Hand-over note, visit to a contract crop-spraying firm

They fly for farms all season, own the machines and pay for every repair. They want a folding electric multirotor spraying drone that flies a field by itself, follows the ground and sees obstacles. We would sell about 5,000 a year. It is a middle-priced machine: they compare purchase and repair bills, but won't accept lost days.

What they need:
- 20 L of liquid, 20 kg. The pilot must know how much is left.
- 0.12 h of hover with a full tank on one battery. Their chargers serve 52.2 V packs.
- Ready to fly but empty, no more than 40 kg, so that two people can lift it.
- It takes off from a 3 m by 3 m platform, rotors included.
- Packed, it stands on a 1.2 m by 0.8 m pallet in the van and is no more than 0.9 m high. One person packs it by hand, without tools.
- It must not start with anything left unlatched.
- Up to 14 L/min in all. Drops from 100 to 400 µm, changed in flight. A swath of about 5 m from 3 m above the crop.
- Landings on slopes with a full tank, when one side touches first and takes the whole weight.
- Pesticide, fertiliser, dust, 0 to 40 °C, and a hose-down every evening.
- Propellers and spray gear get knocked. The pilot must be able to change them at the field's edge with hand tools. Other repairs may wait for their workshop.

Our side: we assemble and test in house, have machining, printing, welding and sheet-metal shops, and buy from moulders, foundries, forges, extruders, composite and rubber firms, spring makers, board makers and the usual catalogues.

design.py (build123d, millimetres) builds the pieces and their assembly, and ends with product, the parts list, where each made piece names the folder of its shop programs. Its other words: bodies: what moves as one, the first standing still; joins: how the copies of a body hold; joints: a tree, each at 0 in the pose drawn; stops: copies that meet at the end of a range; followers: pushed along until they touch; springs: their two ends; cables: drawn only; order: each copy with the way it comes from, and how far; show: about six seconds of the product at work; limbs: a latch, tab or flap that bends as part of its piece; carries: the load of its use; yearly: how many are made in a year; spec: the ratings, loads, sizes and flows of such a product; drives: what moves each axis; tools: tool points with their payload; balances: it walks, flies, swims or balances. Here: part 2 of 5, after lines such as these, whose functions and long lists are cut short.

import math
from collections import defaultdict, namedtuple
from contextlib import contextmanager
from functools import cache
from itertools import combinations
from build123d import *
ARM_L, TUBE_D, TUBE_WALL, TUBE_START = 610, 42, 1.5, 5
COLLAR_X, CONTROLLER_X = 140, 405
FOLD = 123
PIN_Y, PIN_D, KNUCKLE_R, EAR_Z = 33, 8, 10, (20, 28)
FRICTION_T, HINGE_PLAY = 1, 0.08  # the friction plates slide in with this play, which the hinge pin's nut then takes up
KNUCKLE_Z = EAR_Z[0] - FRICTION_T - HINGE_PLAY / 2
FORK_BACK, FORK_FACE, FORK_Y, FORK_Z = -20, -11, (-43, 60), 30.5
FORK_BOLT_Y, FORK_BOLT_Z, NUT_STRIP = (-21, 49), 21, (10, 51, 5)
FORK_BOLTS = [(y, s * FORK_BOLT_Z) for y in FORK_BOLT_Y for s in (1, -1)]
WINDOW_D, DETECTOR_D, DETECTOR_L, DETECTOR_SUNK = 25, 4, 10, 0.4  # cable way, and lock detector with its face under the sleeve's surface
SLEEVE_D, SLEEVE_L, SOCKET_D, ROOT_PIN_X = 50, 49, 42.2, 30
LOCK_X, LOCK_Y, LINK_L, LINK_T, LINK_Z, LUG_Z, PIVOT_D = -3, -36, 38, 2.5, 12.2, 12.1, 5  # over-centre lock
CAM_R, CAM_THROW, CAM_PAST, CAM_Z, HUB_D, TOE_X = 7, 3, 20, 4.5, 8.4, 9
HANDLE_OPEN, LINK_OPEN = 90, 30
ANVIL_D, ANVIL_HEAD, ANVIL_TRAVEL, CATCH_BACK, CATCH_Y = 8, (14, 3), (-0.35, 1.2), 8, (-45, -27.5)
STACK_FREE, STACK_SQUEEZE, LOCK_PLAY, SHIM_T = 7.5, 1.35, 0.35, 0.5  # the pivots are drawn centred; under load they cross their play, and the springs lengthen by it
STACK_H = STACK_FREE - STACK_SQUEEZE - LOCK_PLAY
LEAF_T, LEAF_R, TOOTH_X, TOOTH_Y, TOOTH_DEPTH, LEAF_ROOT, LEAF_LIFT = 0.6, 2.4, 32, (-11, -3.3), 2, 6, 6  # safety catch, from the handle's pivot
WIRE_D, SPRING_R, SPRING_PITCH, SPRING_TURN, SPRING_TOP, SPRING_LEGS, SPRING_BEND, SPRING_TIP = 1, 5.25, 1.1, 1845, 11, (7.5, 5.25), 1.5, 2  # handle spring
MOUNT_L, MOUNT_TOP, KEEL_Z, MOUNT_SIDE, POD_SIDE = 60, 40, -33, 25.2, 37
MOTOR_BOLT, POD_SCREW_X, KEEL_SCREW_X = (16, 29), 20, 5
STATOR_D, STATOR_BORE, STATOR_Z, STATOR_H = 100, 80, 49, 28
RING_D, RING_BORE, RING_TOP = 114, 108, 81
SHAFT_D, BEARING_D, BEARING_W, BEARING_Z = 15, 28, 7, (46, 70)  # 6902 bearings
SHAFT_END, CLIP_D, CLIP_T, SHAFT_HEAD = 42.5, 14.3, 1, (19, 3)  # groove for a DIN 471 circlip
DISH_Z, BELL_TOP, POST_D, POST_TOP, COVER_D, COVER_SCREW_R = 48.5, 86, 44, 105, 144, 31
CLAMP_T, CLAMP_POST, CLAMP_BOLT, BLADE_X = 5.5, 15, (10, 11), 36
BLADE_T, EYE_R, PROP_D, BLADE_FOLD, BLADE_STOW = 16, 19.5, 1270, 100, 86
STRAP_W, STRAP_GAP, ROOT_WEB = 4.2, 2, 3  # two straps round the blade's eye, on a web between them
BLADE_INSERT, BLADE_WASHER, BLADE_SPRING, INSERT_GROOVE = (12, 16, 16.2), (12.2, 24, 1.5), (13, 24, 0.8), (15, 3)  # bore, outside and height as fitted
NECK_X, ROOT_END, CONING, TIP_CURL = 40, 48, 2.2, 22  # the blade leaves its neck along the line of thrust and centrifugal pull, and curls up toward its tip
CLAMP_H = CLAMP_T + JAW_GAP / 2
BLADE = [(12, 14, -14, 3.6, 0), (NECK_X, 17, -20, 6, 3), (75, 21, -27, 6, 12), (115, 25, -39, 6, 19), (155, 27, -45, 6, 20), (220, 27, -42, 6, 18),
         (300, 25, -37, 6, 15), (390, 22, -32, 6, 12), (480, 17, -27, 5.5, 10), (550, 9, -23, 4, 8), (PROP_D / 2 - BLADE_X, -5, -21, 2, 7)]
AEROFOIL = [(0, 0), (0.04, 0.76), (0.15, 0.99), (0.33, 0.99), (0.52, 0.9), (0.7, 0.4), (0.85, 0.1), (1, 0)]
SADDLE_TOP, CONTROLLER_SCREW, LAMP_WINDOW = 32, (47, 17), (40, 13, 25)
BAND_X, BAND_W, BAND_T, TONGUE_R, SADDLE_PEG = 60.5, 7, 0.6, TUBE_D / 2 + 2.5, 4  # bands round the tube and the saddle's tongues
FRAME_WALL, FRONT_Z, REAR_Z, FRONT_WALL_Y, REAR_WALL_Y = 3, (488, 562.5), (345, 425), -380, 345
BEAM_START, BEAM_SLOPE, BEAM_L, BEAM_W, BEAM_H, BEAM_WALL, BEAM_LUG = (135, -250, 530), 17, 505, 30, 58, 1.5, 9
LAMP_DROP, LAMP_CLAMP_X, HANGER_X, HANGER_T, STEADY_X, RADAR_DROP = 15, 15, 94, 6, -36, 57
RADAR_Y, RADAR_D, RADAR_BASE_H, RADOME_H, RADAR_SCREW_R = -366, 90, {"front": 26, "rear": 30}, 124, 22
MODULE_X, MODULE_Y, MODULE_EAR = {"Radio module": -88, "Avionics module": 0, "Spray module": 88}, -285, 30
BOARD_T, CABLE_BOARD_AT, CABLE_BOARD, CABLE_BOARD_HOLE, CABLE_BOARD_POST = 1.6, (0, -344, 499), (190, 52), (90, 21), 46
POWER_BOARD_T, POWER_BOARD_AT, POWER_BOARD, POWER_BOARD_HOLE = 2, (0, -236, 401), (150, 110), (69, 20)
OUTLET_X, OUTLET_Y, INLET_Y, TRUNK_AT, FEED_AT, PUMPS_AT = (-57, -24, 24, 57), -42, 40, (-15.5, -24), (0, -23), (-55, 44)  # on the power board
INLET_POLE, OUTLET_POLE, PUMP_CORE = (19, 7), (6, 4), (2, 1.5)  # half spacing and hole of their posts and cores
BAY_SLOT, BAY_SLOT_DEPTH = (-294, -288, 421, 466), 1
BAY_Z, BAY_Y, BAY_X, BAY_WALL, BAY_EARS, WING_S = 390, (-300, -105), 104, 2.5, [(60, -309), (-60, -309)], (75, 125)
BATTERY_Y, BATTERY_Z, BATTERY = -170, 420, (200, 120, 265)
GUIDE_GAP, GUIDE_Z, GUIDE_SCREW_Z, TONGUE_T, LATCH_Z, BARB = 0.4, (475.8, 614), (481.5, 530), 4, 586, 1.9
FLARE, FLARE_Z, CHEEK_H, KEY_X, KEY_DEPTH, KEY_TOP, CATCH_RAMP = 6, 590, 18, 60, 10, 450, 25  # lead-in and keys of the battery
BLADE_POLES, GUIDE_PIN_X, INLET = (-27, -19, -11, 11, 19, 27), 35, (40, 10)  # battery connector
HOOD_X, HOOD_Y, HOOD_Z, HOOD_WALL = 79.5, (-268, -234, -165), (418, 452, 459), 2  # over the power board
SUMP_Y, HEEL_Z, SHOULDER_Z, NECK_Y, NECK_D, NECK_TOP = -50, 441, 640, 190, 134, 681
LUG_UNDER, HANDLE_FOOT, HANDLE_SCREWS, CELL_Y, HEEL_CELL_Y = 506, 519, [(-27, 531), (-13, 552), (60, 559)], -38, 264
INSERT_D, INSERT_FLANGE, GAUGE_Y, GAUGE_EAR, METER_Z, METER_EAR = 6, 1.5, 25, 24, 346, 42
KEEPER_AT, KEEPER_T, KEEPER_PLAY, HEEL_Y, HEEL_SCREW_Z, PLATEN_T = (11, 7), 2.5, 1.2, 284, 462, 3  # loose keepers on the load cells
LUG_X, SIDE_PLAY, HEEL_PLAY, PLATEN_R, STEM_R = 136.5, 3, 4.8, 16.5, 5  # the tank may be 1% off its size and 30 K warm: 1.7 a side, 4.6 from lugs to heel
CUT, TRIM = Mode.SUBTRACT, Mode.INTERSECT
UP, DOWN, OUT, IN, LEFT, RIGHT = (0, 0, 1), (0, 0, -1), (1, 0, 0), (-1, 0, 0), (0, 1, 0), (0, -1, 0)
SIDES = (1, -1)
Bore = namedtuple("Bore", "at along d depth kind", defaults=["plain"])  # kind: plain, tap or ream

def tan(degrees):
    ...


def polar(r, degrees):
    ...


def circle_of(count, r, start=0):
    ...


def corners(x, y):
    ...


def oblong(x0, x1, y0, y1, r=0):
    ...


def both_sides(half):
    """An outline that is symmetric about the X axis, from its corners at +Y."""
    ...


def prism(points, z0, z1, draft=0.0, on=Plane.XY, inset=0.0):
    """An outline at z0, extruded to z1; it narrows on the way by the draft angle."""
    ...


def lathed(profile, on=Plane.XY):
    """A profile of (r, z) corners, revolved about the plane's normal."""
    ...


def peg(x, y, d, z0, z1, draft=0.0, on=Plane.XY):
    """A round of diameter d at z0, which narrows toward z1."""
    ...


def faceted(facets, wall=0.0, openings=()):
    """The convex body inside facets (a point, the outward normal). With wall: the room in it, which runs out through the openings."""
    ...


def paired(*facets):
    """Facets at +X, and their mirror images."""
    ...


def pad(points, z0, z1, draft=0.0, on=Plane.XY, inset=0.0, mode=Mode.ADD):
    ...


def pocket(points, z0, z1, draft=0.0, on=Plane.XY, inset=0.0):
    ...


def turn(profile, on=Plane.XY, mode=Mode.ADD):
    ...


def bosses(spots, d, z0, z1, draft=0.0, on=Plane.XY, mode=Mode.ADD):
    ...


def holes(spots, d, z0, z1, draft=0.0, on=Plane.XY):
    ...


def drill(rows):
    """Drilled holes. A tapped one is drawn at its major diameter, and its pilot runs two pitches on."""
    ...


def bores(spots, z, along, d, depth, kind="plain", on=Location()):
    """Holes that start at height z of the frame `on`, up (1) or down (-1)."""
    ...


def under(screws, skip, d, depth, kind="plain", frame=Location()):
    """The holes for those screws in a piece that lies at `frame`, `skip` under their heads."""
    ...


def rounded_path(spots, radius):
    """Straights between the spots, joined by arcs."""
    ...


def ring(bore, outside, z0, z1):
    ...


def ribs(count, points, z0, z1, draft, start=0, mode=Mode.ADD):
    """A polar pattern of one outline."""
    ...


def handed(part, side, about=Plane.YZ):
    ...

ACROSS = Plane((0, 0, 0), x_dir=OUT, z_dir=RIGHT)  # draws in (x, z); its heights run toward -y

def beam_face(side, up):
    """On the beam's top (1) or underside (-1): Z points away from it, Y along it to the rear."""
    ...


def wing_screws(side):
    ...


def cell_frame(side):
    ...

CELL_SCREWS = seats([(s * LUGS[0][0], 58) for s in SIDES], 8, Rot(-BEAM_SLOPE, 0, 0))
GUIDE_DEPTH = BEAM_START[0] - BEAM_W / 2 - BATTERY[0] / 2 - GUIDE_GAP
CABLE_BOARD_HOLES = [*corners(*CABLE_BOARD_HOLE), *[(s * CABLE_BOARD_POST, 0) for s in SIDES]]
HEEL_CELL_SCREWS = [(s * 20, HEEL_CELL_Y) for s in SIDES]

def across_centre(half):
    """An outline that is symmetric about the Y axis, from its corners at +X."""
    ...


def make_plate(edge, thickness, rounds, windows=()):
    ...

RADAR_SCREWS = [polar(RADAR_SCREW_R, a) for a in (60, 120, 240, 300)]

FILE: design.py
def make_antenna():
    with BuildPart() as part:
        turn([(0, -10), (5, -10), (5, 0), (16, 0), (16, 6), (14.5, 8), (14.5, 20), (13.5, 21), (13.5, 55, 3), (0, 55)])
        for z in (21, 32):  # seams of its shell
            turn(ring(25, 30, z, z + 1.2), mode=CUT)
    return part.part


def make_link_antenna():
    """A flat dipole for control and video, stuck under the nose cover's roof"""
    with BuildPart() as part:
        pad(oblong(-6, 6, -35, 35, 2), 0, -1)
    return part.part


def make_module():
    """A sealed electronics case with two screw lugs"""
    with BuildPart() as part:
        pad(oblong(-38, 38, -25, 25, 5), 0, 20, 2)
        pad(oblong(-5, 5, -MODULE_EAR - 5, MODULE_EAR + 5, 4), 0, 3)
        for x in range(-28, 29, 8):
            pocket(oblong(x - 2, x + 2, -18, 18), 17, 21)
        holes([(0, s * MODULE_EAR) for s in SIDES], 3.2, -1, 4)
    return part.part


SCAN_SCREWS, SCAN_Z = [(s * RADAR_SCREW_R, 0) for s in SIDES], 11
RADAR_BASE_BORES = [*bores(RADAR_SCREWS, 0, 1, 4, 7.5, "tap"), *bores(SCAN_SCREWS, SCAN_Z, -1, 3, 7, "tap"), *bores([(0, 0)], 0, 1, 10, 4)]


def radar_outside(end):
    """The front base is a plain drum; the rear one tapers to its hanger."""
    r, top = RADAR_D / 2, RADAR_BASE_H[end]
    return [(0, 0), *([(r - 0.6, 0, 1.5)] if end == "front" else [(33, 0), (r - 0.5, 16)]), (r, top), (0, top)]


def radar_room(end):
    r, top = RADAR_D / 2, RADAR_BASE_H[end] + 1
    return lathed([(0, 3), *([(r - 3.2, 3, 1.5)] if end == "front" else [(31.8, 3), (r - 3.1, 17, 4)]), (r - 2.5, top), (0, top)])


def make_radar_base(end, machined=True):
    with BuildPart() as part:
        turn(radar_outside(end))
        add(radar_room(end), mode=CUT)
        bosses([*RADAR_SCREWS, *SCAN_SCREWS], 9, 2, SCAN_Z, 3)
        if machined:
            drill(RADAR_BASE_BORES)
    return part.part


def radome_room():
    return lathed([(0, -7), (40.4, -7), (40.3, 1), (36.8, RADOME_H - 2.5, 4), (0, RADOME_H - 2.5)])


def make_radome():
    with BuildPart() as part:
        turn([(0, -6), (42.1, -6), (42.35, 0), (43.8, 0), (43.7, 5), (42.7, 6), (39.2, RADOME_H, 6), (0, RADOME_H)])
        add(radome_room(), mode=CUT)
    return part.part


def make_lead_boot():
    """Relieves the rear radar's lead; z = 0 is the hanger's outer face."""
    with BuildPart() as part:
        turn([(2.5, -HANGER_T + 0.5), (4.7, -HANGER_T + 0.5), (4.8, 0), (8, 0), (8, 4, 1), (6, 5), (4, 24), (2.5, 24)])
        for z in (9, 14, 19):
            turn(ring(7.4, 16, z, z + 1.5), mode=CUT)
    return part.part


def make_scan_stator():
    """The fixed half of the radar's scanner"""
    with BuildPart() as part:
        turn([(0, SCAN_Z), (17, SCAN_Z), (17, 36), (5.05, 36), (5.05, 16), (0, 16)])
        pad(oblong(-RADAR_SCREW_R - 4, RADAR_SCREW_R + 4, -4, 4, 3), SCAN_Z, SCAN_Z + 2.5)
        holes(SCAN_SCREWS, 3.2, SCAN_Z - 1, SCAN_Z + 4)
    return part.part


ARRAY_Z, ARRAY_SCREWS = 46, [(s * 10.5, 0) for s in SIDES]


def make_scan_rotor():
    with BuildPart() as part:
        turn([(0, 16.1), (5, 16.1), (5, 36.1), (16, 36.1), (16, ARRAY_Z), (0, ARRAY_Z)])
        holes(ARRAY_SCREWS, 3, ARRAY_Z + 1, ARRAY_Z - 7)
    return part.part


def make_radar_array():
    with BuildPart() as part:
        bosses([(0, 0)], 32, ARRAY_Z, ARRAY_Z + 2.5)
        pad(oblong(-5, 5, -31, 31, 2), ARRAY_Z + 2, 142)
        pocket(oblong(-26, 26, 56, 135), 4, 6, on=Plane.YZ)
        holes(ARRAY_SCREWS, 3.4, ARRAY_Z - 1, ARRAY_Z + 4)
    return part.part


def make_board(size, screws, thickness, posts=()):
    return make_plate(oblong(-size[0] / 2, size[0] / 2, -size[1] / 2, size[1] / 2, 3), thickness, [*[(x, y, 3.2) for x, y in screws], *posts])


def make_cable_board():
    return make_board(CABLE_BOARD, CABLE_BOARD_HOLES, BOARD_T)


POWER_BOARD_HOLES = [*corners(*POWER_BOARD_HOLE), *[(s * 44, INLET_Y) for s in SIDES]]  # two beside the battery socket take its plugging force


def make_power_board():
    plugs = [(0, INLET_Y, *INLET_POLE), *[(x, OUTLET_Y, *OUTLET_POLE) for x in OUTLET_X], *[(PUMPS_AT[0], PUMPS_AT[1] + s * PUMP_CORE[0], *PUMP_CORE) for s in SIDES]]
    return make_board(POWER_BOARD, POWER_BOARD_HOLES, POWER_BOARD_T, [(x + s * half, y, d) for x, y, half, d in plugs for s in SIDES])


def posts(half, hole):
    bosses([(s * half, 0) for s in SIDES], hole - 0.3, 1, -POWER_BOARD_T - 1.2)


OUTLET_H, INLET_H = 18, BATTERY_Z - POWER_BOARD_AT[2] - POWER_BOARD_T


def make_motor_outlet():
    """Takes the three slim plugs of an arm's cable, which pass the cable ways one after the other"""
    with BuildPart() as part:
        pad([(-13, -7, 6), (13, -7, 2), (13, 7, 2), (-13, 7, 6)], 0, OUTLET_H)
        holes([(s * OUTLET_POLE[0], 0) for s in SIDES], 7, OUTLET_H + 1, 4)
        posts(*OUTLET_POLE)
    return part.part


INLET_EDGE = oblong(-INLET[0], INLET[0], -INLET[1], INLET[1], 3)


def make_battery_socket():
    """Blade connector that the battery drops onto. Two pointed pins centre the pack's floating receptacle before the blades enter"""
    with BuildPart() as part:
        pad(INLET_EDGE, 0, INLET_H - 0.5)
        for x in BLADE_POLES:
            pad(oblong(x - 1, x + 1, -7, 7), INLET_H - 1, INLET_H + 11)
            pad(oblong(x - 1, x + 1, -7, 7), INLET_H + 11, INLET_H + 14, 14)
        for side in SIDES:
            turn([(0, INLET_H - 1), (2.5, INLET_H - 1), (2.5, INLET_H + 17), (0.8, INLET_H + 21), (0, INLET_H + 21)], Plane((side * GUIDE_PIN_X, 0, 0)))
        posts(*INLET_POLE)
    return part.part


# ---------------------------------------------------------------- battery bay
def bay_rim():
    """The bay ends under the front frame and under the beams."""
    beams = Plane(beam_face(1, -1))
    return [((0, 0, FRONT_Z[0]), UP), (beams.origin, -beams.z_dir)]


def bay_body(wall=0.0):
    lean = -tan(1.5)
    return faceted(paired(((0, BAY_Y[0], BAY_Z), (0, -1, lean)), ((88, BAY_Y[0], BAY_Z), (1, -0.4, lean)), ((BAY_X, 0, BAY_Z), (1, 0, lean)),
                          ((0, BAY_Y[1], BAY_Z), (0, 1, lean)), ((0, 0, BAY_Z), DOWN)), wall, bay_rim())


def bay_panels(wall=0.0):
    """Raised on its front."""
    return [prism(oblong(s * (x0 + wall), s * (x1 - wall), BAY_Y[0] - 4 + wall, BAY_Y[0] + 3 + 2 * wall), FRONT_Z[0], BAY_Z + 3 + wall, 1.5) for x0, x1 in ((20, 48), (72, 86)) for s in SIDES]


def bay_slot(side):
    """An upright groove in each front corner."""
    return handed(prism(oblong(*BAY_SLOT, 2), 80, 200, -1, Plane.YZ) - bay_body(BAY_SLOT_DEPTH), side)


POWER_BOARD_SCREWS = [(x, POWER_BOARD_AT[1] + y) for x, y in POWER_BOARD_HOLES]
OUTLET_RESTS = [(s * sum(OUTLET_X[2:]) / 2, POWER_BOARD_AT[1] + OUTLET_Y) for s in SIDES]
TRUNK_WAY = (0, -130)
BAY_BORES = [*[hole for side in SIDES for hole in under(wing_screws(side), 0, 4.5, 5)], *bores([TRUNK_WAY], BAY_Z, 1, 18, 3.5),
             *bores([(s * 90, y) for y in (-260, -170, -120) for s in SIDES], BAY_Z, 1, 5, 3.5)]  # the last ones drain it


def make_battery_bay(machined=True):
    top, beams = FRONT_Z[0], Plane(beam_face(1, -1))
    with BuildPart() as part:
        pad(oblong(-131, 131, -198, -124, 5), top, 440, 1.5)
        split(bisect_by=beams, keep=Keep.TOP)
        split(bisect_by=beams.offset(4), keep=Keep.BOTTOM)
        add(bay_body())
        for x, y in BAY_EARS:
            pad(oblong(x - 8, x + 8, y - 7, y + 9, 3), top, top - 4, 2)
        add(bay_panels())
        add([bay_body(BAY_WALL), *bay_panels(BAY_WALL), *map(bay_slot, SIDES)], mode=CUT)
        front, back = BATTERY_Y - BATTERY[1] / 2, BATTERY_Y + BATTERY[1] / 2
        for side in SIDES:  # ledges under the battery, ribs before it, and keys in its back, on which a reversed pack lands above the connector
            for y in (-210, -135):
                pad(oblong(side * 80, side * (BAY_X - 0.5), y - 1.4, y + 1.4), BAY_Z + 1, BATTERY_Z, 0.75)
            for rib, high in ((oblong(side * 82, side * 115, front - 3, front), 462), (oblong(side * (KEY_X - 1.7), side * (KEY_X + 1.7), back - KEY_DEPTH, back + 15), KEY_TOP)):
                add(prism(rib, BAY_Z + 1, high, 0.55) & bay_body(BAY_WALL / 2))
        bosses(OUTLET_RESTS, 3.5, BAY_Z + 1, POWER_BOARD_AT[2], 1)
        bosses(POWER_BOARD_SCREWS, 6.5, BAY_Z + 1, POWER_BOARD_AT[2], 1)
        holes(POWER_BOARD_SCREWS, 2.4, POWER_BOARD_AT[2], BAY_Z + 2.3, 0.6)
        holes(BAY_EARS, 4.5, top + 1, top - 5, -1)
        if machined:
            drill(BAY_BORES)
    return part.part


HOOD_FOOT = BAY_Z + BAY_WALL
HOOD_NOTCH = oblong(PUMPS_AT[0] - 19, PUMPS_AT[0] + 8, HOOD_FOOT - 1, HOOD_Z[0] - 4)


def hood_bodies(wall=0.0):
    """The flat part under the battery, and the tall part that reaches under the front frame."""
    (front, step, back), (flat, eaves, ridge), lean = HOOD_Y, HOOD_Z, tan(1)
    sides, open_ends = ((HOOD_X, 0, HOOD_FOOT), (1, 0, lean)), [((0, front, 0), RIGHT), ((0, 0, HOOD_FOOT), DOWN)]
    low = paired(sides, ((0, back, HOOD_FOOT), (0, 1, lean)), ((0, 0, flat), UP))
    tall = paired(sides, ((0, step, flat), (0, 1, lean)), ((0, step, eaves), (0, ridge - eaves, step - front)))
    return [faceted(facets, wall, open_ends) for facets in (low, tall)]


def hood_notch():
    return prism(HOOD_NOTCH, -HOOD_Y[2] + HOOD_WALL + 2, -HOOD_Y[2] - 1, on=ACROSS)


def make_board_hood():
    """Roofs the power board and seals round the battery socket"""
    with BuildPart() as part:
        add(hood_bodies())
        add([*hood_bodies(HOOD_WALL), hood_notch()], mode=CUT)
        pocket(INLET_EDGE, HOOD_Z[0] - 3, HOOD_Z[0] + 1, on=Plane((0, POWER_BOARD_AT[1] + INLET_Y, 0)), inset=0.15)
    return part.part


def guide_wells():
    return [peg(0, z, 6.2, GUIDE_DEPTH - 3, -1, -0.75) for z in GUIDE_SCREW_Z]


def make_battery_guide():
    """Two flared cheeks lead the battery in. Between them is a spring tongue: the battery's weight presses past the barb, and a thumb at the tip frees it"""
    (foot, top), (low, high) = GUIDE_Z, GUIDE_SCREW_Z
    above_bay = lambda half, *rest: [(0, foot, 5), *across_centre([(half, foot + half * tan(BEAM_SLOPE), 3), *rest])]
    box, mouth = above_bay(21, (21, high + 5.7, 3)), top - 2
    inner, outer = BATTERY[1] / 2 + 0.3, BATTERY[1] / 2 + 3.5
    with BuildPart() as part:
        pad(above_bay(outer, (outer, FLARE_Z), (outer + FLARE, mouth), (inner - 8, mouth, 3), (inner - 8, high - 8, 6), (24, high - 8, 6), (22, high + 9), (15, top, 4)), 0, TONGUE_T, 1.5)
        for side in SIDES:
            cheek = [(inner, foot + 21), (outer, foot + 21), (outer, FLARE_Z), (outer + FLARE, mouth), (inner + FLARE, mouth), (inner, FLARE_Z)]
            pad([(side * x, z) for x, z in cheek], 0, -CHEEK_H, 1)
        pad(box, TONGUE_T - 1, GUIDE_DEPTH, 1, inset=0.2)
        pocket(box, TONGUE_T, GUIDE_DEPTH + 1, -1, inset=2.8)
        bosses([(0, z) for z in GUIDE_SCREW_Z], 10.2, TONGUE_T - 1, GUIDE_DEPTH, 1)
        pad([(LATCH_Z, 0.5), (LATCH_Z, 0), (LATCH_Z + 0.1, -BARB), (LATCH_Z + 2, -BARB), (LATCH_Z + 12, 0), (LATCH_Z + 12, 0.5)], -10, 10, on=Plane.YZ)
        add(guide_wells(), mode=CUT)
        holes([(0, z) for z in GUIDE_SCREW_Z], 3.4, GUIDE_DEPTH - 4, GUIDE_DEPTH + 1)
    return part.part


def make_battery():
    (w, d, h), latch = BATTERY, LATCH_Z - BATTERY_Z - 0.5
    with BuildPart() as part:
        pad(oblong(-w / 2, w / 2, -d / 2, d / 2, 10), 0, h)
        chamfer(part.faces().sort_by(Axis.Z)[-1].edges(), 8)
        chamfer(part.faces().sort_by(Axis.Z)[0].edges(), 5)
        pocket(oblong(-60, 60, -35, 35, 8), h - 32, h + 1)
        pad(oblong(-61, 61, -10, 10), h - 12, h)  # handle
        for side in SIDES:
            floor, ramp = w / 2 + GUIDE_GAP - BARB, 0 if side > 0 else (1 + BARB - GUIDE_GAP) / tan(CATCH_RAMP)  # the right catch lets go by itself, so that one hand can free the left
            notch = [(floor, latch), (w / 2 + 1, latch - ramp), (w / 2 + 1, latch + 15), (floor, latch + 15)]
            pocket([(side * x, z) for x, z in notch], -10.5, 10.5, on=ACROSS)
            pocket(oblong(side * KEY_X - 3.5, side * KEY_X + 3.5, d / 2 - KEY_DEPTH - 1.5, d / 2 + 1), -1, KEY_TOP - BATTERY_Z + 3)
        tip = GUIDE_Z[1] - BATTERY_Z  # the pack stands above its guides, so a hollow lets the thumb in behind the left catch
        pocket([(w / 2 + 1, tip - 17), (w / 2 - 12, tip - 4), (w / 2 - 12, tip + 26), (w / 2 + 1, tip + 39)], -16, 16, on=ACROSS)
        y = POWER_BOARD_AT[1] + INLET_Y - BATTERY_Y
        for x in BLADE_POLES:
            pocket(oblong(x - 1, x + 1, y - 7.5, y + 7.5), -1, 15)
            pocket(oblong(x - 2.2, x + 2.2, y - 8.7, y + 8.7), 0, 3, 25)
        for side in SIDES:
            turn([(0, 0), (4.2, 0), (2.6, 3), (2.6, 22), (0, 22)], Plane((side * GUIDE_PIN_X, y, 0)), CUT)
    return part.part


CELL_SEAT, KEEPER_SCREWS = LUG_UNDER - cell_frame(1).position.Z, [(s * KEEPER_AT[0], KEEPER_AT[1]) for s in SIDES]


def make_side_load_cell():
    """A bending beam, fixed at its rear end, with a level cradle for the tank's lug."""
    slope, seat = Plane(Rot(-BEAM_SLOPE, 0, 0)), CELL_SEAT
    with BuildPart() as part:
        pad(oblong(-15, 15, -22, 22), -10, seat + 6)
        split(bisect_by=slope.offset(1), keep=Keep.TOP)
        pad(oblong(-15, 15, -15, 66), 1, 8, on=slope)
        pad(oblong(-15, 15, 46, 66), 0, 2, on=slope)
        pocket(oblong(-16, 16, -15.3, 15.3), seat, seat + 7, -15)
        drill(under(CELL_SCREWS, 0, 4.3, 9))
        holes(KEEPER_SCREWS, 4, seat + 1, seat - 9)
    return part.part


def make_heel_load_cell():
    with BuildPart() as part:
        pad(oblong(-26, 26, -8, 8, 7), 0, 4)
        top = HEEL_Z - REAR_Z[1]
        turn([(0, 0), (14, 0), (14, 7.5), (STEM_R, 7.5), (STEM_R, top), (0, top)])
        pad(oblong(-14, 14, -PLATEN_R, PLATEN_R, 10), top - PLATEN_T, top)
        holes([(x, 0) for x, _ in HEEL_CELL_SCREWS], 4.3, -1, 5)
    return part.part


# The keepers leave the tank some play, and bear on the live side of their cells, so that they don't falsify the weighing
def lug_keeper_section():
    """About its screw: a cheek beside the tank's lug, and a lip over the floor of the handle."""
    inner, lip = LUG_X + SIDE_PLAY - BEAM_START[0] - KEEPER_AT[0], HANDLE_FOOT + 3.8 + KEEPER_PLAY - LUG_UNDER
    outer, top = inner + KEEPER_T, lip + KEEPER_T
    return [(inner, 0, 0.5), (4.5, 0, 0.5), (4.5, 3, 0.5), (outer, 3, 0.3), (outer, top, 2), (inner - 12, top, 1), (inner - 12, lip, 1), (inner, lip, 0.5)]


def heel_keeper_section():
    """About its screw in the tank's back: a toe under the platen of the heel's cell."""
    toe, reach = HEEL_Z - PLATEN_T - KEEPER_PLAY - HEEL_SCREW_Z, HEEL_CELL_Y + STEM_R + HEEL_PLAY - HEEL_Y - INSERT_FLANGE
    return [(0, 7, 0.5), (KEEPER_T, 7, 0.5), (KEEPER_T, toe - KEEPER_T, 2), (reach, toe - KEEPER_T, 1), (reach, toe, 1), (0, toe, 0.5)]


LUG_KEEPER_W, HEEL_KEEPER_W = 14, 20
LUG_KEEPER_BORES, HEEL_KEEPER_BORES = bores([(0, 0)], 0, 1, 4.3, 4), [Bore((0, 0, 0), LEFT, 4.3, 4)]


def make_keeper(section, width, rows):
    with BuildPart() as part:
        pad(section, -width / 2, width / 2, on=Plane.YZ)
        drill(rows)
    return part.part


def make_lug_keeper():
    return make_keeper(lug_keeper_section(), LUG_KEEPER_W, LUG_KEEPER_BORES)


def make_heel_keeper():
    return make_keeper(heel_keeper_section(), HEEL_KEEPER_W, HEEL_KEEPER_BORES)


# ---------------------------------------------------------------- arm hinge and lock
STOCK = 1.1  # on forged faces that are machined
FORK_BORES = [Bore((0, PIN_Y, EAR_Z[1]), DOWN, PIN_D, 2 * EAR_Z[1] + 2, "ream"), Bore((LOCK_X, LOCK_Y, LUG_Z), DOWN, PIVOT_D + 0.05, 2 * LUG_Z + 2, "ream"),
              *bores(FORK_BOLTS, FORK_FACE, -1, 5.5, 10, on=Plane.YZ.location), Bore((0, 0, 0), IN, WINDOW_D, 21)]


def lug(x, y, r, z0, z1, stock):
    """A round-nosed lug on the fork's plate; as forged, its cheeks carry stock and draft."""
    edge = [(FORK_FACE - 1, y - r - 0.8), (x + r, y - r + 0.3, r - 1), (x + r, y + r - 0.3, r - 1), (FORK_FACE - 1, y + r + 0.8)]
    if not stock:
        return prism(edge, z0, z1)
    return prism(edge, z0 - 3, z1 + 3) & prism(oblong(y - 20, y + 20, z0 - stock - 0.6, z1 + stock + 0.6), FORK_FACE - 1, x + r + 1, 1.5, Plane.YZ)


def make_hinge_fork(machined=True):
    stock = 0 if machined else STOCK
    with BuildPart() as part:
        pad(oblong(*FORK_Y, -FORK_Z, FORK_Z, 6), FORK_BACK, FORK_FACE, 3, Plane.YZ)
        bosses([(0, 0)], 43, FORK_FACE - 1, stock, 3, Plane.YZ)
        add([lug(0, PIN_Y, KNUCKLE_R, *EAR_Z, stock), lug(0, PIN_Y, KNUCKLE_R, -EAR_Z[1], -EAR_Z[0], stock), lug(LOCK_X, LOCK_Y, 5.5, -LUG_Z, LUG_Z, stock)])
        if machined:
            drill(FORK_BORES)
    return part.part


STRIP_BORES = bores([(0, s * FORK_BOLT_Z) for s in SIDES], 0, 1, 5, NUT_STRIP[2] + 2, "tap")


def make_nut_strip():
    """Takes a fork's two outer bolts in the frame's corner pocket, where no spanner has room"""
    w, length, t = NUT_STRIP
    with BuildPart() as part:
        pad(oblong(-w / 2, w / 2, -length / 2, length / 2), 0, t)
        drill(STRIP_BORES)
    return part.part


CATCH_X = LOCK_X + LINK_L - CAM_R - CAM_THROW * math.cos(math.radians(CAM_PAST))  # the anvil's face, with the lock shut

SEAT_X, DETECTOR_X, DETECTOR_Y = CATCH_X - ANVIL_HEAD[1] - STACK_H - SHIM_T, LOCK_X + LINK_L + TOE_X, -SLEEVE_D / 2 + DETECTOR_SUNK
ROOT_BORES = [Bore((0, PIN_Y, KNUCKLE_Z), DOWN, PIN_D, 2 * KNUCKLE_Z + 2, "ream"), Bore((0, 0, 0), OUT, WINDOW_D, TUBE_START + 1),
              Bore((CATCH_BACK, LOCK_Y, 0), OUT, ANVIL_D + 0.05, SEAT_X - CATCH_BACK + 2, "ream"), Bore((DETECTOR_X, -SLEEVE_D / 2, 0), LEFT, DETECTOR_D + 0.1, 5),
              *[Bore((ROOT_PIN_X, 0, s * SLEEVE_D / 2), (0, 0, -s), 3.98, 6, "ream") for s in SIDES]]


def make_arm_root(machined=True):
    """The gusset behind the knuckle is the stop of the fold; the catch holds the lock's anvil."""
    heel = 180 - FOLD + math.degrees((-FORK_FACE - KNUCKLE_R) / (FORK_Y[1] - 0.5 - PIN_Y))
    first, last = [Vector(0, PIN_Y) + Vector(polar(KNUCKLE_R, heel)) + Vector(polar(s, heel - 90)) for s in (1, 33)]
    with BuildPart() as part:
        turn([(0, -3), (16.6, -3), (SLEEVE_D / 2, 2.5), (SLEEVE_D / 2, SLEEVE_L + 3), (0, SLEEVE_L + 3)], Plane.YZ)
        pad([(SLEEVE_L + 2.4, 0), (SLEEVE_L + 1, 27), (-1, 27), (-2.4, 0), (-1, -27), (SLEEVE_L + 1, -27)], -30, 30, on=ACROSS, mode=TRIM)
        for way in SIDES:
            bosses([(0, PIN_Y)], 2 * KNUCKLE_R - 0.2, 0, way * (KNUCKLE_Z + STOCK), 3)
            pad([(3, 17), (last.X, 17), (last.X, last.Y), (first.X, first.Y), (3, PIN_Y + 8)], 0, way * 16, 3)
            pad(oblong(CATCH_BACK - STOCK - 0.4, SEAT_X + STOCK + 0.4, CATCH_Y[0], -20, 1), 0, way * 9, 2)
        if machined:
            holes([(0, 0)], 43, 0, -3, on=Plane.YZ)
            holes([(0, 0)], SLEEVE_D + 2, SLEEVE_L, SLEEVE_L + 3, on=Plane.YZ)
            r = SOCKET_D / 2
            turn([(0, TUBE_START), (r, TUBE_START), (r, SLEEVE_L - 0.5), (r + 0.5, SLEEVE_L), (0, SLEEVE_L)], Plane.YZ, CUT)
            for way in SIDES:
                holes([(0, PIN_Y)], 2 * KNUCKLE_R + 1, way * KNUCKLE_Z, way * (KNUCKLE_Z + 2))
            for x0, x1 in ((0, CATCH_BACK), (SEAT_X, SLEEVE_L)):
                pocket(oblong(x0, x1, CATCH_Y[0] - 1, CATCH_Y[1]), -10, 10)
            drill(ROOT_BORES)
    return part.part


def make_washer(bore, outside, thickness):
    with BuildPart() as part:
        turn(ring(bore, outside, 0, thickness))
    return part.part


def make_friction_plate():
    return make_washer(PIN_D + 0.2, 2 * KNUCKLE_R - 0.4, FRICTION_T)


ANVIL_CLIP = (6, 12, 0.7)
CLIP_X = CATCH_BACK - ANVIL_TRAVEL[1]


def make_anvil():
    """The cam presses it onto six disc springs in series: 880 N when shut, 980 N at dead centre, and 0.85 mm are left to its clip.
    The shim under the springs is chosen to set them 6.15 high with the lock shut, and a thicker one takes up wear; z = 0 is its face"""
    r, (head, high), (groove, _, clip), z = ANVIL_D / 2, ANVIL_HEAD, ANVIL_CLIP, CLIP_X - CATCH_X
    with BuildPart() as part:
        turn([(0, 0), (head / 2 - 0.7, 0), (head / 2, -0.7), (head / 2, -high), (r, -high), (r, z), (groove / 2, z), (groove / 2, z - clip - 0.05), (r, z - clip - 0.05),
              (r, z - 1.8), (r - 0.4, z - 2.2), (0, z - 2.2)])
    return part.part


def make_e_clip():
    groove, outside, thickness = ANVIL_CLIP
    with BuildPart() as part:
        turn(ring(groove, outside, 0, thickness))
        pocket(oblong(-2.6, 2.6, 0, outside), 0, thickness)
    return part.part


def turned_by(degrees, x, y):
    return tuple(Vector(x, y).rotate(Axis.Z, degrees))[:2]


SPRING_LOW = SPRING_TOP - SPRING_PITCH * SPRING_TURN / 360
SPRING_ENDS = [(-SPRING_LEGS[0], -SPRING_R), turned_by(SPRING_TURN, SPRING_LEGS[1], -SPRING_R)]  # its tips, in the link and in the handle


def spring_hole(tip, d, way):
    """The tip bears on that side of its hole toward which it presses."""
    x, y, _ = Vector(tip) - Vector(-tip[1], tip[0]).normalized() * (way * (d - WIRE_D) / 2)
    return x, y


def make_handle_spring():
    """Throws the handle open unless it is past dead centre, so that the link always goes home first"""
    legs = [(SPRING_ENDS[0], (0, -SPRING_R), SPRING_TOP, 1), (SPRING_ENDS[1], turned_by(SPRING_TURN, 0, -SPRING_R), SPRING_LOW, -1)]
    with BuildPart() as part:
        turn(ring(2 * SPRING_R - WIRE_D - 0.1, 2 * SPRING_R + WIRE_D + 0.1, SPRING_LOW - 0.55, SPRING_TOP + 0.55))
        for tip, root, z, way in legs:
            spots = [(*tip, z + way * (SPRING_BEND + SPRING_TIP)), (*tip, z), (*root, z)]
            with BuildSketch(Plane(spots[0])):
                Circle(WIRE_D / 2)
            sweep(path=rounded_path(spots, SPRING_BEND))
    return part.part


# The link's heel stops it on the fork when it is home, and its tail when it is out; its ear stops the open handle, and its finger the shut one
GRIP, GRIP_X, STOP_X, HEEL_X = (3, 11), (36, 70), (9, 14), FORK_FACE - LOCK_X
LINK = [(HEEL_X, 10, 1), (HEEL_X, 4, 2), (*turned_by(LINK_OPEN, HEEL_X, -3), 2), (*turned_by(LINK_OPEN, HEEL_X, -7), 1), (4, -5.5, 3), (LINK_L - 17, -5.5, 3), (LINK_L - 10, -STOP_X[1], 2),
        (LINK_L - GRIP[0], -STOP_X[1], 1), (LINK_L - GRIP[0], -5.5, 1.3), (LINK_L + 5.5, -5.5, 4.5), (LINK_L + 5.5, GRIP[0], 1.3), (LINK_L + STOP_X[1], GRIP[0], 1),
        (LINK_L + STOP_X[1], 8, 2), (LINK_L, 8, 5), (LINK_L - 8, 5.5, 5), (2, 5.5, 3), (-3, 10, 2)]
LINK_HOLES = [*[(x, 0, PIVOT_D + 0.15) for x in (0, LINK_L)], *[(LINK_L + x, y, 3) for x, y in [spring_hole(SPRING_ENDS[0], 3, 1)]]]


def make_lock_link():
    return make_plate(LINK, LINK_T, LINK_HOLES)


# The catch in the flat: a leaf along the link, an ear for the thumb, and a tab that is bent down as the tooth
LEAF_Z, LEAF_BEND_X = LINK_Z + LINK_T, LINK_L + TOOTH_X - LEAF_R
LEAF_HOLES, TOOTH_TIP = LINK_HOLES[:2], GRIP[1] - TOOTH_DEPTH - LEAF_Z
TOOTH = [(TOOTH_Y[0], -LEAF_R - 0.3), (TOOTH_Y[1] - 1, TOOTH_TIP), (TOOTH_Y[1], TOOTH_TIP)]  # its ramp and its square back, in (y, z)


def leaf_outline(*tab):
    end, (ear, back) = LEAF_BEND_X - 1.5, TOOTH_Y
    return [(-5.5, 5.5, 5), (-5.5, -5.5, 5), (end - 11, -5.5, 3), (end - 11, ear - 10, 4), (end, ear - 10, 4), (end, ear, 0.6), *tab, (end, back, 0.6), (end, 5.5, 4)]


def make_safety_catch():
    """A leaf on both pivots of the link. The shutting handle lifts its tooth by the ramp, and is caught behind it until a thumb lifts the ear with some 15 N"""
    x, r, t, (ear, back) = LEAF_BEND_X, LEAF_R, LEAF_T, TOOTH_Y
    with BuildPart() as part:
        pad([(x, t), (x + r + t, t, r + t), (x + r + t, TOOTH_TIP), (x + r, TOOTH_TIP), (x + r, 0, r), (x, 0)], -back, -ear, on=ACROSS)
        pad([(ear, t), *TOOTH, (back, t)], x, x + r + t, on=Plane.YZ, mode=TRIM)
        pad(leaf_outline((x, ear), (x, back)), 0, t)
        for u, v, d in LEAF_HOLES:
            holes([(u, v)], d, -1, t + 1)
    return part.part


HANDLE_BORES = [Bore((0, 0, LUG_Z), DOWN, PIVOT_D + 0.2, 2 * LUG_Z + 2),  # the play outlasts the hardening
                Bore((*spring_hole(SPRING_ENDS[1], 2, -1), CAM_Z), DOWN, 2, 3)]


def make_lock_handle(machined=True):
    """An eccentric that shuts past dead centre. Only then does its toe land on the root's sleeve, where it bridges the sunk detector."""
    toe = -SLEEVE_D / 2 - LOCK_Y
    with BuildPart() as part:
        bosses([polar(CAM_THROW, 180 + CAM_PAST)], 2 * CAM_R, -CAM_Z, CAM_Z)
        bosses([(0, 0)], HUB_D, -LUG_Z, LUG_Z)
        pad(oblong(0, STOP_X[1], -GRIP[0], GRIP[0]), -CAM_Z, CAM_Z)
        pad(oblong(*STOP_X, -GRIP[0], GRIP[0]), -LUG_Z - LINK_T, LUG_Z + LINK_T)
        pad(oblong(STOP_X[0], GRIP_X[1], -GRIP[0], GRIP[0]), -GRIP[1], GRIP[1])
        pad([(TOE_X - 5, 2), (TOE_X + 6, 2), (TOE_X + 3, toe), (TOE_X - 3, toe)], -4, 4)
        if machined:
            drill(HANDLE_BORES)
    return part.part


GRIP_SECTION = [oblong(-GRIP[0] - 1.5, GRIP[0] + 1.5, -GRIP[1] - 1.5, GRIP[1] + 1.5, 2), oblong(-GRIP[0], GRIP[0], -GRIP[1], GRIP[1])]


def make_handle_sleeve():
    with BuildPart() as part:
        pad(GRIP_SECTION[0], *GRIP_X, on=Plane.YZ)
        pocket(GRIP_SECTION[1], GRIP_X[0] - 1, GRIP_X[1] + 1, on=Plane.YZ)
    return part.part


def make_arm_detector():
    with BuildPart() as part:
        bosses([(0, 0)], DETECTOR_D, 0, -DETECTOR_L)
    return part.part


# ---------------------------------------------------------------- arm
def make_arm_tube():
    with BuildPart() as part:
        turn(ring(TUBE_D - 2 * TUBE_WALL, TUBE_D, TUBE_START, ARM_L + MOUNT_L / 2), Plane.YZ)
        pocket(oblong(CONTROLLER_X - 32, CONTROLLER_X + 14, -8, 8, 7), 0, TUBE_D)  # cable way
        holes([(ROOT_PIN_X, 0)], 4, -TUBE_D, TUBE_D)
        holes([(CONTROLLER_X + BAND_X, 0)], SADDLE_PEG + 0.1, 0, TUBE_D)
        holes([(DETECTOR_X, 0), *[(ARM_L + s * POD_SCREW_X, 0) for s in SIDES]], 4.2, -TUBE_D, TUBE_D, on=ACROSS)
    return part.part


def make_arm_collar():
    r = TUBE_D / 2
    with BuildPart() as part:
        turn([(r + 0.02, -16), (r + 2, -16), (r + 3.5, -13), (r + 3.5, -10), (r + 2.2, -9), (r + 2.2, 9), (r + 3.5, 10), (r + 3.5, 13), (r + 2, 16), (r + 0.02, 16)])
    return part.part


CONTROLLER_SCREWS = corners(*CONTROLLER_SCREW)


def saddle_rooms():
    return [prism(oblong(-52, 52, -22.8, 22.8, 2), -1, SADDLE_TOP - 2.5, 1.5), peg(0, 0, TUBE_D, -70, 70, on=Plane.YZ)]


def lamp_opening(side):
    x, z0, z1 = LAMP_WINDOW
    return prism(oblong(-x, x, z0, z1, 2), -side * 21, -side * 70, on=ACROSS)


def saddle_pilots():
    return [peg(x, y, 2.4, SADDLE_TOP, SADDLE_TOP - 9.5, 0.6) for x, y in CONTROLLER_SCREWS]


def make_controller_saddle():
    """A band holds each tongue on the tube. A peg locates the outer one; the inner one can creep along the tube as the nylon warms."""
    lip = BAND_X + BAND_W / 2 + 0.3
    with BuildPart() as part:
        turn(both_sides([(TONGUE_R, lip), (TONGUE_R + 1, lip), (TONGUE_R + 1, lip + 1.8), (0, lip + 1.8)]), Plane.YZ)
        split(bisect_by=Plane.XY, keep=Keep.TOP)
        pad(oblong(-56, 56, -25.3, 25.3, 4), 0, SADDLE_TOP, 1.5)
        for side in SIDES:  # pillars beside the windows
            pad(oblong(side * 44, side * 50, -26.6, 26.6, 0.8), 0, SADDLE_TOP - 2, 1.5)
        add(saddle_rooms(), mode=CUT)
        bosses([(BAND_X, 0)], SADDLE_PEG, TUBE_D / 2 + 1, TUBE_D / 2 - TUBE_WALL, 1)
        bosses(CONTROLLER_SCREWS, 6.2, SADDLE_TOP - 1, SADDLE_TOP - 11, 1)
        add([*saddle_pilots(), *[lamp_opening(side) for side in SIDES]], mode=CUT)
        pocket(oblong(-25, 25, -12, 12, 4), SADDLE_TOP - 3, SADDLE_TOP + 1)
    return part.part


def band_section(thickness):
    """Over the tongue, and taut from its edges round the tube."""
    tongue, tube, leaves = TONGUE_R + thickness, TUBE_D / 2 + thickness, math.degrees(math.acos(TUBE_D / 2 / TONGUE_R))
    x, y = polar(tube, -leaves)
    return Face(Wire([Edge.make_three_point_arc((tongue, 0), (0, tongue), (-tongue, 0)), Edge.make_line((-tongue, 0), (-x, y)),
                      Edge.make_three_point_arc((-x, y), (0, -tube), (x, y)), Edge.make_line((x, y), (tongue, 0))]))


def make_saddle_band():
    """Its ear lies under the controller"""
    with BuildPart() as part:
        extrude(Plane.YZ * band_section(BAND_T), BAND_W / 2, both=True)
        pad(oblong(-4, 4, TONGUE_R - 1, TONGUE_R + 4, 1), -BAND_W / 2, BAND_W / 2, on=Plane.YZ)
        extrude(Plane.YZ * band_section(0), BAND_W, both=True, mode=CUT)
    return part.part


def make_arm_lamp():
    x, z0, z1 = LAMP_WINDOW
    with BuildPart() as part:
        pad(oblong(-x + 0.05, x - 0.05, z0 + 0.05, z1 - 0.05, 2), 20.5, 25.5, on=ACROSS)
    return part.part


def make_speed_controller():
    with BuildPart() as part:
        pad([(-63, 0), (66, 0), (66, 13), (48, 19), (-56, 22), (-63, 16)], -26, 26, on=ACROSS)
        pad(both_sides([(66, 14), (55, 26), (-58, 26), (-63, 21)]), 0, 23, 10, mode=TRIM)
        for x in range(-44, 3, 6):
            pocket(oblong(x - 1.5, x + 1.5, -27, 27), 13, 24)
        holes(CONTROLLER_SCREWS, 7, 5, 24)
        holes(CONTROLLER_SCREWS, 3.2, -1, 6)
        holes([(3, s * OUTLET_POLE[0]) for s in SIDES], 7, -1, 10)  # sockets of the arm's cable
        pocket(oblong(-21, -15, -6, 6, 1), -1, 6)  # of its signal plug and the detector's
    return part.part


MOTOR_BOLTS, KEEL_SCREWS = corners(*MOTOR_BOLT), [(s * KEEL_SCREW_X, 0) for s in SIDES]
MOUNT_SECTION = across_centre([(8, KEEL_Z, 1), (8, -24, 2), (15, -20, 6), (MOUNT_SIDE, -10, 6), (MOUNT_SIDE, MOUNT_TOP - 5, 0.5), (34, MOUNT_TOP - 5, 1), (34, MOUNT_TOP, 1)])
MOUNT_VOID = across_centre([(5, 24.3, 8), (13, 21.3, 8), (21.5, 12, 1.5), (21.5, MOUNT_TOP - 5, 2)])
MOUNT_BORES = [*bores(MOTOR_BOLTS, MOUNT_TOP, -1, 4.5, 6), *bores(KEEL_SCREWS, KEEL_Z, 1, 4, 8, "tap"),
               *[Bore((s * POD_SCREW_X, side * MOUNT_SIDE, 0), (0, -side, 0), 4, 6, "tap") for s in SIDES for side in SIDES]]


def make_motor_mount():
    with BuildPart() as part:
        pad(MOUNT_SECTION, -MOUNT_L / 2, MOUNT_L / 2, on=Plane.YZ)
        pocket(MOUNT_VOID, -MOUNT_L, MOUNT_L, on=Plane.YZ)
        r, mouth = SOCKET_D / 2, -MOUNT_L / 2
        turn([(0, mouth), (r + 0.5, mouth), (r, mouth + 0.5), (r, -mouth), (0, -mouth)], Plane.YZ, CUT)
        drill(MOUNT_BORES)
    return part.part


def pod_bodies(wall=0.0):
    """The left half of the pod, and of its nose; the open top lies under the motor."""
    d, y = tan(2), POD_SIDE
    main = [((0, y, 0), LEFT), ((0, 0, KEEL_Z), (0, d, -1)), ((0, y, -23), (0, 1, -1.1)), ((-52, 0, 0), (-1, d, 0)), ((-34, y, 0), (-0.65, 1, 0)),
            ((-52, 0, 25), (-1, d, 1.1)), ((-52, 0, -25), (-0.5, d, -1)), ((42, 0, 0), (1, d, 0)), ((34, y, 0), (1, 0.9, 0))]
    nose = [((0, 27, 0), LEFT), ((0, 0, -30), (0, d, -1)), ((0, 0, 17), (0, d, 1)), ((61, 0, 0), (1, d, 0)), ((30, 0, 0), (-1, d, 0)),
            ((50, 27, 0), (1, 0.9, 0)), ((61, 0, -21), (1, d, -1.3)), ((0, 27, -21), (0, 1, -1))]
    return [faceted(main, wall, [((0, 0, 0), RIGHT), ((0, 0, MOUNT_TOP - 0.2), (0, tan(0.6), 1))]), faceted(nose, wall, [((0, 0, 0), RIGHT)])]


def pod_notches():
    """For the tube, the mount's keel and the hose."""
    return [peg(0, 0, TUBE_D + 0.5, -60, -40, on=Plane.YZ), prism(oblong(-30.6, 30.6, -36, -27), 1, -8.4, on=ACROSS),
            prism(oblong(35, 53, -36, -22), 1, -8, 2, ACROSS)]


def pod_wells():
    return [peg(s * POD_SCREW_X, 0, 8, -MOUNT_SIDE - 3, -POD_SIDE - 1, -1, ACROSS) for s in SIDES]


def make_pod_guard(side):
    spots = [(s * POD_SCREW_X, 0) for s in SIDES]
    with BuildPart() as part:
        add(pod_bodies())
        add([*pod_bodies(2.2), *pod_notches()], mode=CUT)
        bosses(spots, 12, -MOUNT_SIDE, -POD_SIDE + 1, -1, ACROSS)
        add(pod_wells(), mode=CUT)
        holes(spots, 4.5, -MOUNT_SIDE + 1, -MOUNT_SIDE - 4, on=ACROSS)
        for x in (-29, -10, 10, 29):  # upright grooves
            pocket(oblong(x - 1.6, x + 1.6, -19, 34), -POD_SIDE - 0.5, -POD_SIDE + 1, 25, ACROSS)
        pocket(oblong(-10, 10, -19, -15.8), -POD_SIDE - 0.5, -POD_SIDE + 1, 25, ACROSS)  # joins the middle two
    return handed(part.part, side, Plane.XZ)


# ---------------------------------------------------------------- motor
BASE_BORES = bores(MOTOR_BOLTS, MOUNT_TOP, 1, 4, 9, "tap")
BORE_TOP, LIP_D, HUB_TOP = BEARING_Z[1] + BEARING_W, 24.5, 80
PHASE_NOTCH = oblong(-70, -56, -7, 7)


def dish_room():
    return lathed([(19, MOUNT_TOP + 3.5), (58.5, MOUNT_TOP + 3.5), (60.5, DISH_Z), (60.5, DISH_Z + 1), (19, DISH_Z + 1)])


def make_motor_base(machined=True):
    z, stock, top = MOUNT_TOP, 0 if machined else 0.4, STATOR_Z + STATOR_H
    with BuildPart() as part:
        turn([(0, z), (60, z), (63, DISH_Z), (0, DISH_Z)])
        add(dish_room(), mode=CUT)
        bosses([(0, 0)], 39, z + 1, HUB_TOP, 1.5)
        seat = [(40, STATOR_Z), (40, top - 0.5), (39.5, top)] if machined else [(40.9, STATOR_Z + 0.4), (40 + stock, top)]
        turn([(36.3, z + 1), (42.6, z + 1), (42.3, STATOR_Z + stock), *seat, (37.3, top)])
        ribs(6, oblong(17, 38, -2, 2), z + 1, 70, 1.5, 30)
        for x, y in MOTOR_BOLTS:
            pad(both_sides([(5.6, 4.3), (-4.3, 4.3, 4)]), z + 1, z + 14, 2, Plane(Pos(x, y) * Rot(0, 0, math.degrees(math.atan2(y, x)))))
        holes(circle_of(14, 50.5, 180 / 14), 14, z - 1, z + 4, 3)
        pocket(PHASE_NOTCH, z + 3.5, DISH_Z + 1, -3)
        r = BEARING_D / 2
        if machined:
            turn([(0, z), (r + 0.5, z), (r, z + 0.5), (r, BORE_TOP), (LIP_D / 2, BORE_TOP), (LIP_D / 2, HUB_TOP), (0, HUB_TOP)], mode=CUT)
            drill(BASE_BORES)
        else:
            turn([(0, z), (r - 0.3, z), (r - 0.8, BORE_TOP - stock), (LIP_D / 2 - stock, BORE_TOP - stock), (LIP_D / 2 - stock, HUB_TOP), (0, HUB_TOP)], mode=CUT)
    return part.part


SHROUD_TOP, SHROUD_LIP = 82.5, RING_D / 2 + 1


def shroud_room():
    return lathed([(0, DISH_Z + 2), (63.2, DISH_Z + 2), (66, SHROUD_TOP), (0, SHROUD_TOP)])


def make_motor_shroud():
    with BuildPart() as part:
        turn([(63.1, DISH_Z - 1.5), (64.8, DISH_Z - 1.5), (68, SHROUD_TOP), (SHROUD_LIP, SHROUD_TOP), (SHROUD_LIP, DISH_Z), (63.1, DISH_Z)])
        add(shroud_room(), mode=CUT)
        pocket(PHASE_NOTCH, DISH_Z - 2, DISH_Z)
    return part.part


def make_stator():
    """36 wound teeth."""
    top = STATOR_Z + STATOR_H
    with BuildPart() as part:
        turn(ring(STATOR_BORE + 0.06, 85.4, STATOR_Z, top))
        ribs(36, both_sides([(49.8, 3.4), (48.6, 3.4), (48.6, 1.6), (42, 1.6)]), STATOR_Z, top, 0)
        ribs(36, oblong(43, 48.3, -3.3, 3.3), STATOR_Z - 3.5, top + 3.5, 0)
    return part.part


def make_magnet_ring():
    """A steel ring with 42 magnets."""
    with BuildPart() as part:
        turn(ring(RING_BORE, RING_D, STATOR_Z, RING_TOP))
        ribs(42, oblong(STATOR_D / 2 + 0.7, RING_BORE / 2 + 0.5, -3.2, 3.2), STATOR_Z, STATOR_Z + STATOR_H, 0)
    return part.part


CLAMP_BOLTS, COVER_SCREWS = corners(*CLAMP_BOLT), circle_of(4, COVER_SCREW_R)
BELL_BORE, BELL_UNDER, SPIGOT_END = SHAFT_D - 0.03, BELL_TOP - 4, RING_TOP - 2.5
BELL_BORES = [*bores(CLAMP_BOLTS, POST_TOP, -1, 4, 13, "tap"), *bores(COVER_SCREWS, BELL_TOP, -1, 3, 5, "tap"), *bores(circle_of(8, 41, 22.5), BELL_TOP, -1, 16, 5)]


def make_rotor_bell(machined=True):
    r, post = RING_D / 2, POST_D / 2
    web = [(10.6, BELL_UNDER, 0.8), (50, BELL_UNDER, 2)]
    with BuildPart() as part:
        if machined:
            turn([(BELL_BORE / 2, BORE_TOP), (9.6, BORE_TOP), *web, (51, SPIGOT_END), (RING_BORE / 2 - 0.04, SPIGOT_END), (RING_BORE / 2 - 0.04, RING_TOP), (r, RING_TOP),
                  (r, BELL_TOP), (post, BELL_TOP), (post, POST_TOP - 0.5), (post - 0.5, POST_TOP), (BELL_BORE / 2, POST_TOP)])
            drill(BELL_BORES)
        else:
            turn([(0, BORE_TOP - STOCK), (9.46, BORE_TOP - STOCK), *web, (51.2, SPIGOT_END - STOCK), (r + STOCK, SPIGOT_END - STOCK), (r + STOCK + 0.5, BELL_TOP),
                  (post + STOCK + 1.4, BELL_TOP), (post + STOCK, POST_TOP + STOCK), (0, POST_TOP + STOCK)])
    return part.part


CENTRE_DEPTH = 2.5


def shaft_profile():
    r, (head, high), groove = SHAFT_D / 2, SHAFT_HEAD, BEARING_Z[0]
    return [(0, SHAFT_END + CENTRE_DEPTH), (CENTRE_DEPTH * tan(30), SHAFT_END), (r - 0.5, SHAFT_END), (r, SHAFT_END + 0.5), (r, groove - CLIP_T - 0.1), (CLIP_D / 2, groove - CLIP_T - 0.1), (CLIP_D / 2, groove), (r, groove),
            (r, POST_TOP), (head / 2, POST_TOP), (head / 2, POST_TOP + high - 0.5), (head / 2 - 0.5, POST_TOP + high), (0, POST_TOP + high)]


def make_motor_shaft():
    with BuildPart() as part:
        turn(shaft_profile())
    return part.part


SPACER = (25, BEARING_D - 0.1, BEARING_Z[1] - BEARING_Z[0] - BEARING_W)


def make_bearing_spacer():
    return make_washer(*SPACER)


INNER_SPACER = (SHAFT_D + 1, 19, SPACER[2])


def make_inner_spacer():
    """The shaft is pressed in against a sleeve under the lower inner ring; this carries the force from the upper one, past the balls."""
    return make_washer(*INNER_SPACER)


def make_bearing_cover():
    z, r = MOUNT_TOP, BEARING_D / 2
    with BuildPart() as part:
        turn([(0, z), (r - 0.22, z), (r - 0.15, BEARING_Z[0]), (12.4, BEARING_Z[0]), (12.3, z + 1.6), (0, z + 1.6)])
    return part.part


COVER_UNDER, COVER_RIM = BELL_TOP + 5, BELL_TOP + 2  # the gap over the bell is as wide as the bell's vents


def cover_room():
    return lathed([(0, COVER_RIM - 1), (COVER_D / 2, COVER_RIM - 1), (COVER_D / 2, COVER_RIM), (54, COVER_UNDER), (0, COVER_UNDER)])


def make_cooling_cover():
    """Its vanes draw air up through the windings."""
    r = COVER_D / 2
    with BuildPart() as part:
        turn([(POST_D / 2 + 0.3, COVER_UNDER), (54, COVER_UNDER), (r, COVER_RIM), (r - 0.1, COVER_RIM + 1.8), (54.2, COVER_UNDER + 2), (POST_D / 2 + 0.3, COVER_UNDER + 2)])
        sweep_room = lathed([(0, BELL_TOP + 0.4), (58, BELL_TOP + 0.4), (59, SHROUD_TOP + 1), (r, SHROUD_TOP + 1), (r, COVER_RIM + 1), (54, COVER_UNDER + 1), (0, COVER_UNDER + 1)])
        vane = prism(oblong(46, r - 0.6, -1, 1), COVER_UNDER + 1, SHROUD_TOP, 1.5) & sweep_room
        with PolarLocations(0, 24):
            add(vane)
        bosses(COVER_SCREWS, 7, COVER_UNDER + 1, BELL_TOP, 2)
        holes(COVER_SCREWS, 3.4, BELL_TOP - 1, COVER_UNDER + 3, -1)
    return part.part


# ---------------------------------------------------------------- propeller
BLADE_BOLTS = [(s * BLADE_X, 0) for s in SIDES]
CLAMP_BORES = [*bores(CLAMP_BOLTS, CLAMP_H, -1, 4.3, CLAMP_H + 1), *bores(BLADE_BOLTS, CLAMP_T, -1, PIN_D, CLAMP_T + 2, "ream"),
               *bores([(0, 0)], CLAMP_H, -1, SHAFT_HEAD[0] + 0.05, CLAMP_H + 2, "ream")]


def make_blade_clamp(machined=True):
    """Two of these meet at their posts, whose corners stop the folded blades."""
    stock = 0 if machined else STOCK
    with BuildPart() as part:
        pad(oblong(-BLADE_X - 16, BLADE_X + 16, -17.5, 17.5, 15), 0, CLAMP_H + stock, 3)
        for s in SIDES:
            pocket([(s * (CLAMP_POST + stock * 1.5), CLAMP_T + stock), (s * 60, CLAMP_T + stock), (s * 60, CLAMP_H + 2.5), (s * (CLAMP_POST + stock * 0.6), CLAMP_H + 2.5)], -20, 20, on=ACROSS)
        if machined:
            drill(CLAMP_BORES)
    return part.part


def blade_point(row, u, face=0, full=0):
    """At the share u of the chord: on the upper (1) or lower (-1) face, or on the camber line."""
    x, lead, trail, thickness, pitch = row
    y, inside, span = lead + (trail - lead) * u, min(max(u, 0), 1), max(x - NECK_X, 0)
    camber = (lead - trail) * 0.16 * inside * (1 - inside) * min(pitch / 10, 1)
    half = 0.4 + (thickness / 2 - 0.4) * full
    return Vector(x, y, y * tan(pitch) + camber + face * half + span * tan(CONING) + TIP_CURL * (span / (BLADE[-1][0] - NECK_X)) ** 2)


def blade_section(row):
    upper, lower = [[blade_point(row, u, face, full) for u, full in AEROFOIL] for face in SIDES]
    return Wire([Edge.make_spline(upper, parameters=list(range(len(AEROFOIL)))), Edge.make_line(upper[-1], lower[-1]),
                 Edge.make_spline(lower[::-1], parameters=list(range(len(AEROFOIL)))), Edge.make_line(lower[0], upper[0])])


def insert_profile(bore, chamfered=0.0):
    """The groove keys it in the blade."""
    r, h, (groove, wide) = BLADE_INSERT[1] / 2, BLADE_INSERT[2] / 2, INSERT_GROOVE
    mouth = [(bore / 2, h - chamfered), (bore / 2 + chamfered, h)] if chamfered else [(bore / 2, h)]
    return both_sides([*mouth, (r, h), (r, wide / 2), (groove / 2, wide / 2)])


def make_blade_insert():
    """It spreads the pull over the blade's eye and runs on the bush. Its ends stand proud, so that the washers bear on metal"""
    with BuildPart() as part:
        turn(insert_profile(BLADE_INSERT[0], 0.3))
    return part.part


@cache
def make_blade(way_round):
    """Seen from above it turns anticlockwise (1) or clockwise (-1). The two blades of a rotor are paired by mass and moment.
    It pulls with 1.6 kN in a loaded hover and 3.2 kN at full thrust. Two tall straps, each thin enough to mould without voids, carry that round the insert
    and run out into the neck: 20 and 40 MPa at the eye."""
    eye = (-EYE_R, EYE_R + 1.6, EYE_R - 0.5)
    root, straps = both_sides([(ROOT_END, 15.3, 14), eye]), both_sides([(ROOT_END, 15.3), eye])
    taper = both_sides([(ROOT_END + 1, 0.3), (8, BLADE_T / 2, 20), (-EYE_R - 1, BLADE_T / 2)])
    aerofoil = Solid.make_loft([blade_section(row) for row in BLADE])
    with BuildPart() as part:
        for way in SIDES:
            pad(root, 0, way * BLADE_T / 2, 3)
        pad(taper, -2 * EYE_R, 2 * EYE_R, on=ACROSS, mode=TRIM)
        add(aerofoil)
        for way in SIDES:
            web, out = way * ROOT_WEB / 2, way * BLADE_T
            slot = prism(straps, web, out, -1.5, inset=STRAP_W) - prism(straps, web, out, 1.5, inset=STRAP_W + STRAP_GAP)
            middle = prism(both_sides([(NECK_X + 5, 4.8), (6, 8.4, 0.8), (11, 3.4, 8)]), web, out, -1.5)
            add([slot - aerofoil, middle - aerofoil], mode=CUT)
        turn(insert_profile(0), mode=CUT)
    return handed(part.part, way_round, Plane.XZ)


# ---------------------------------------------------------------- tank
SCOOP = [(-25, 402, 25), (175, 362, 25), (150, 312, 25), (20, 262, 25), (-30, 285, 25)]
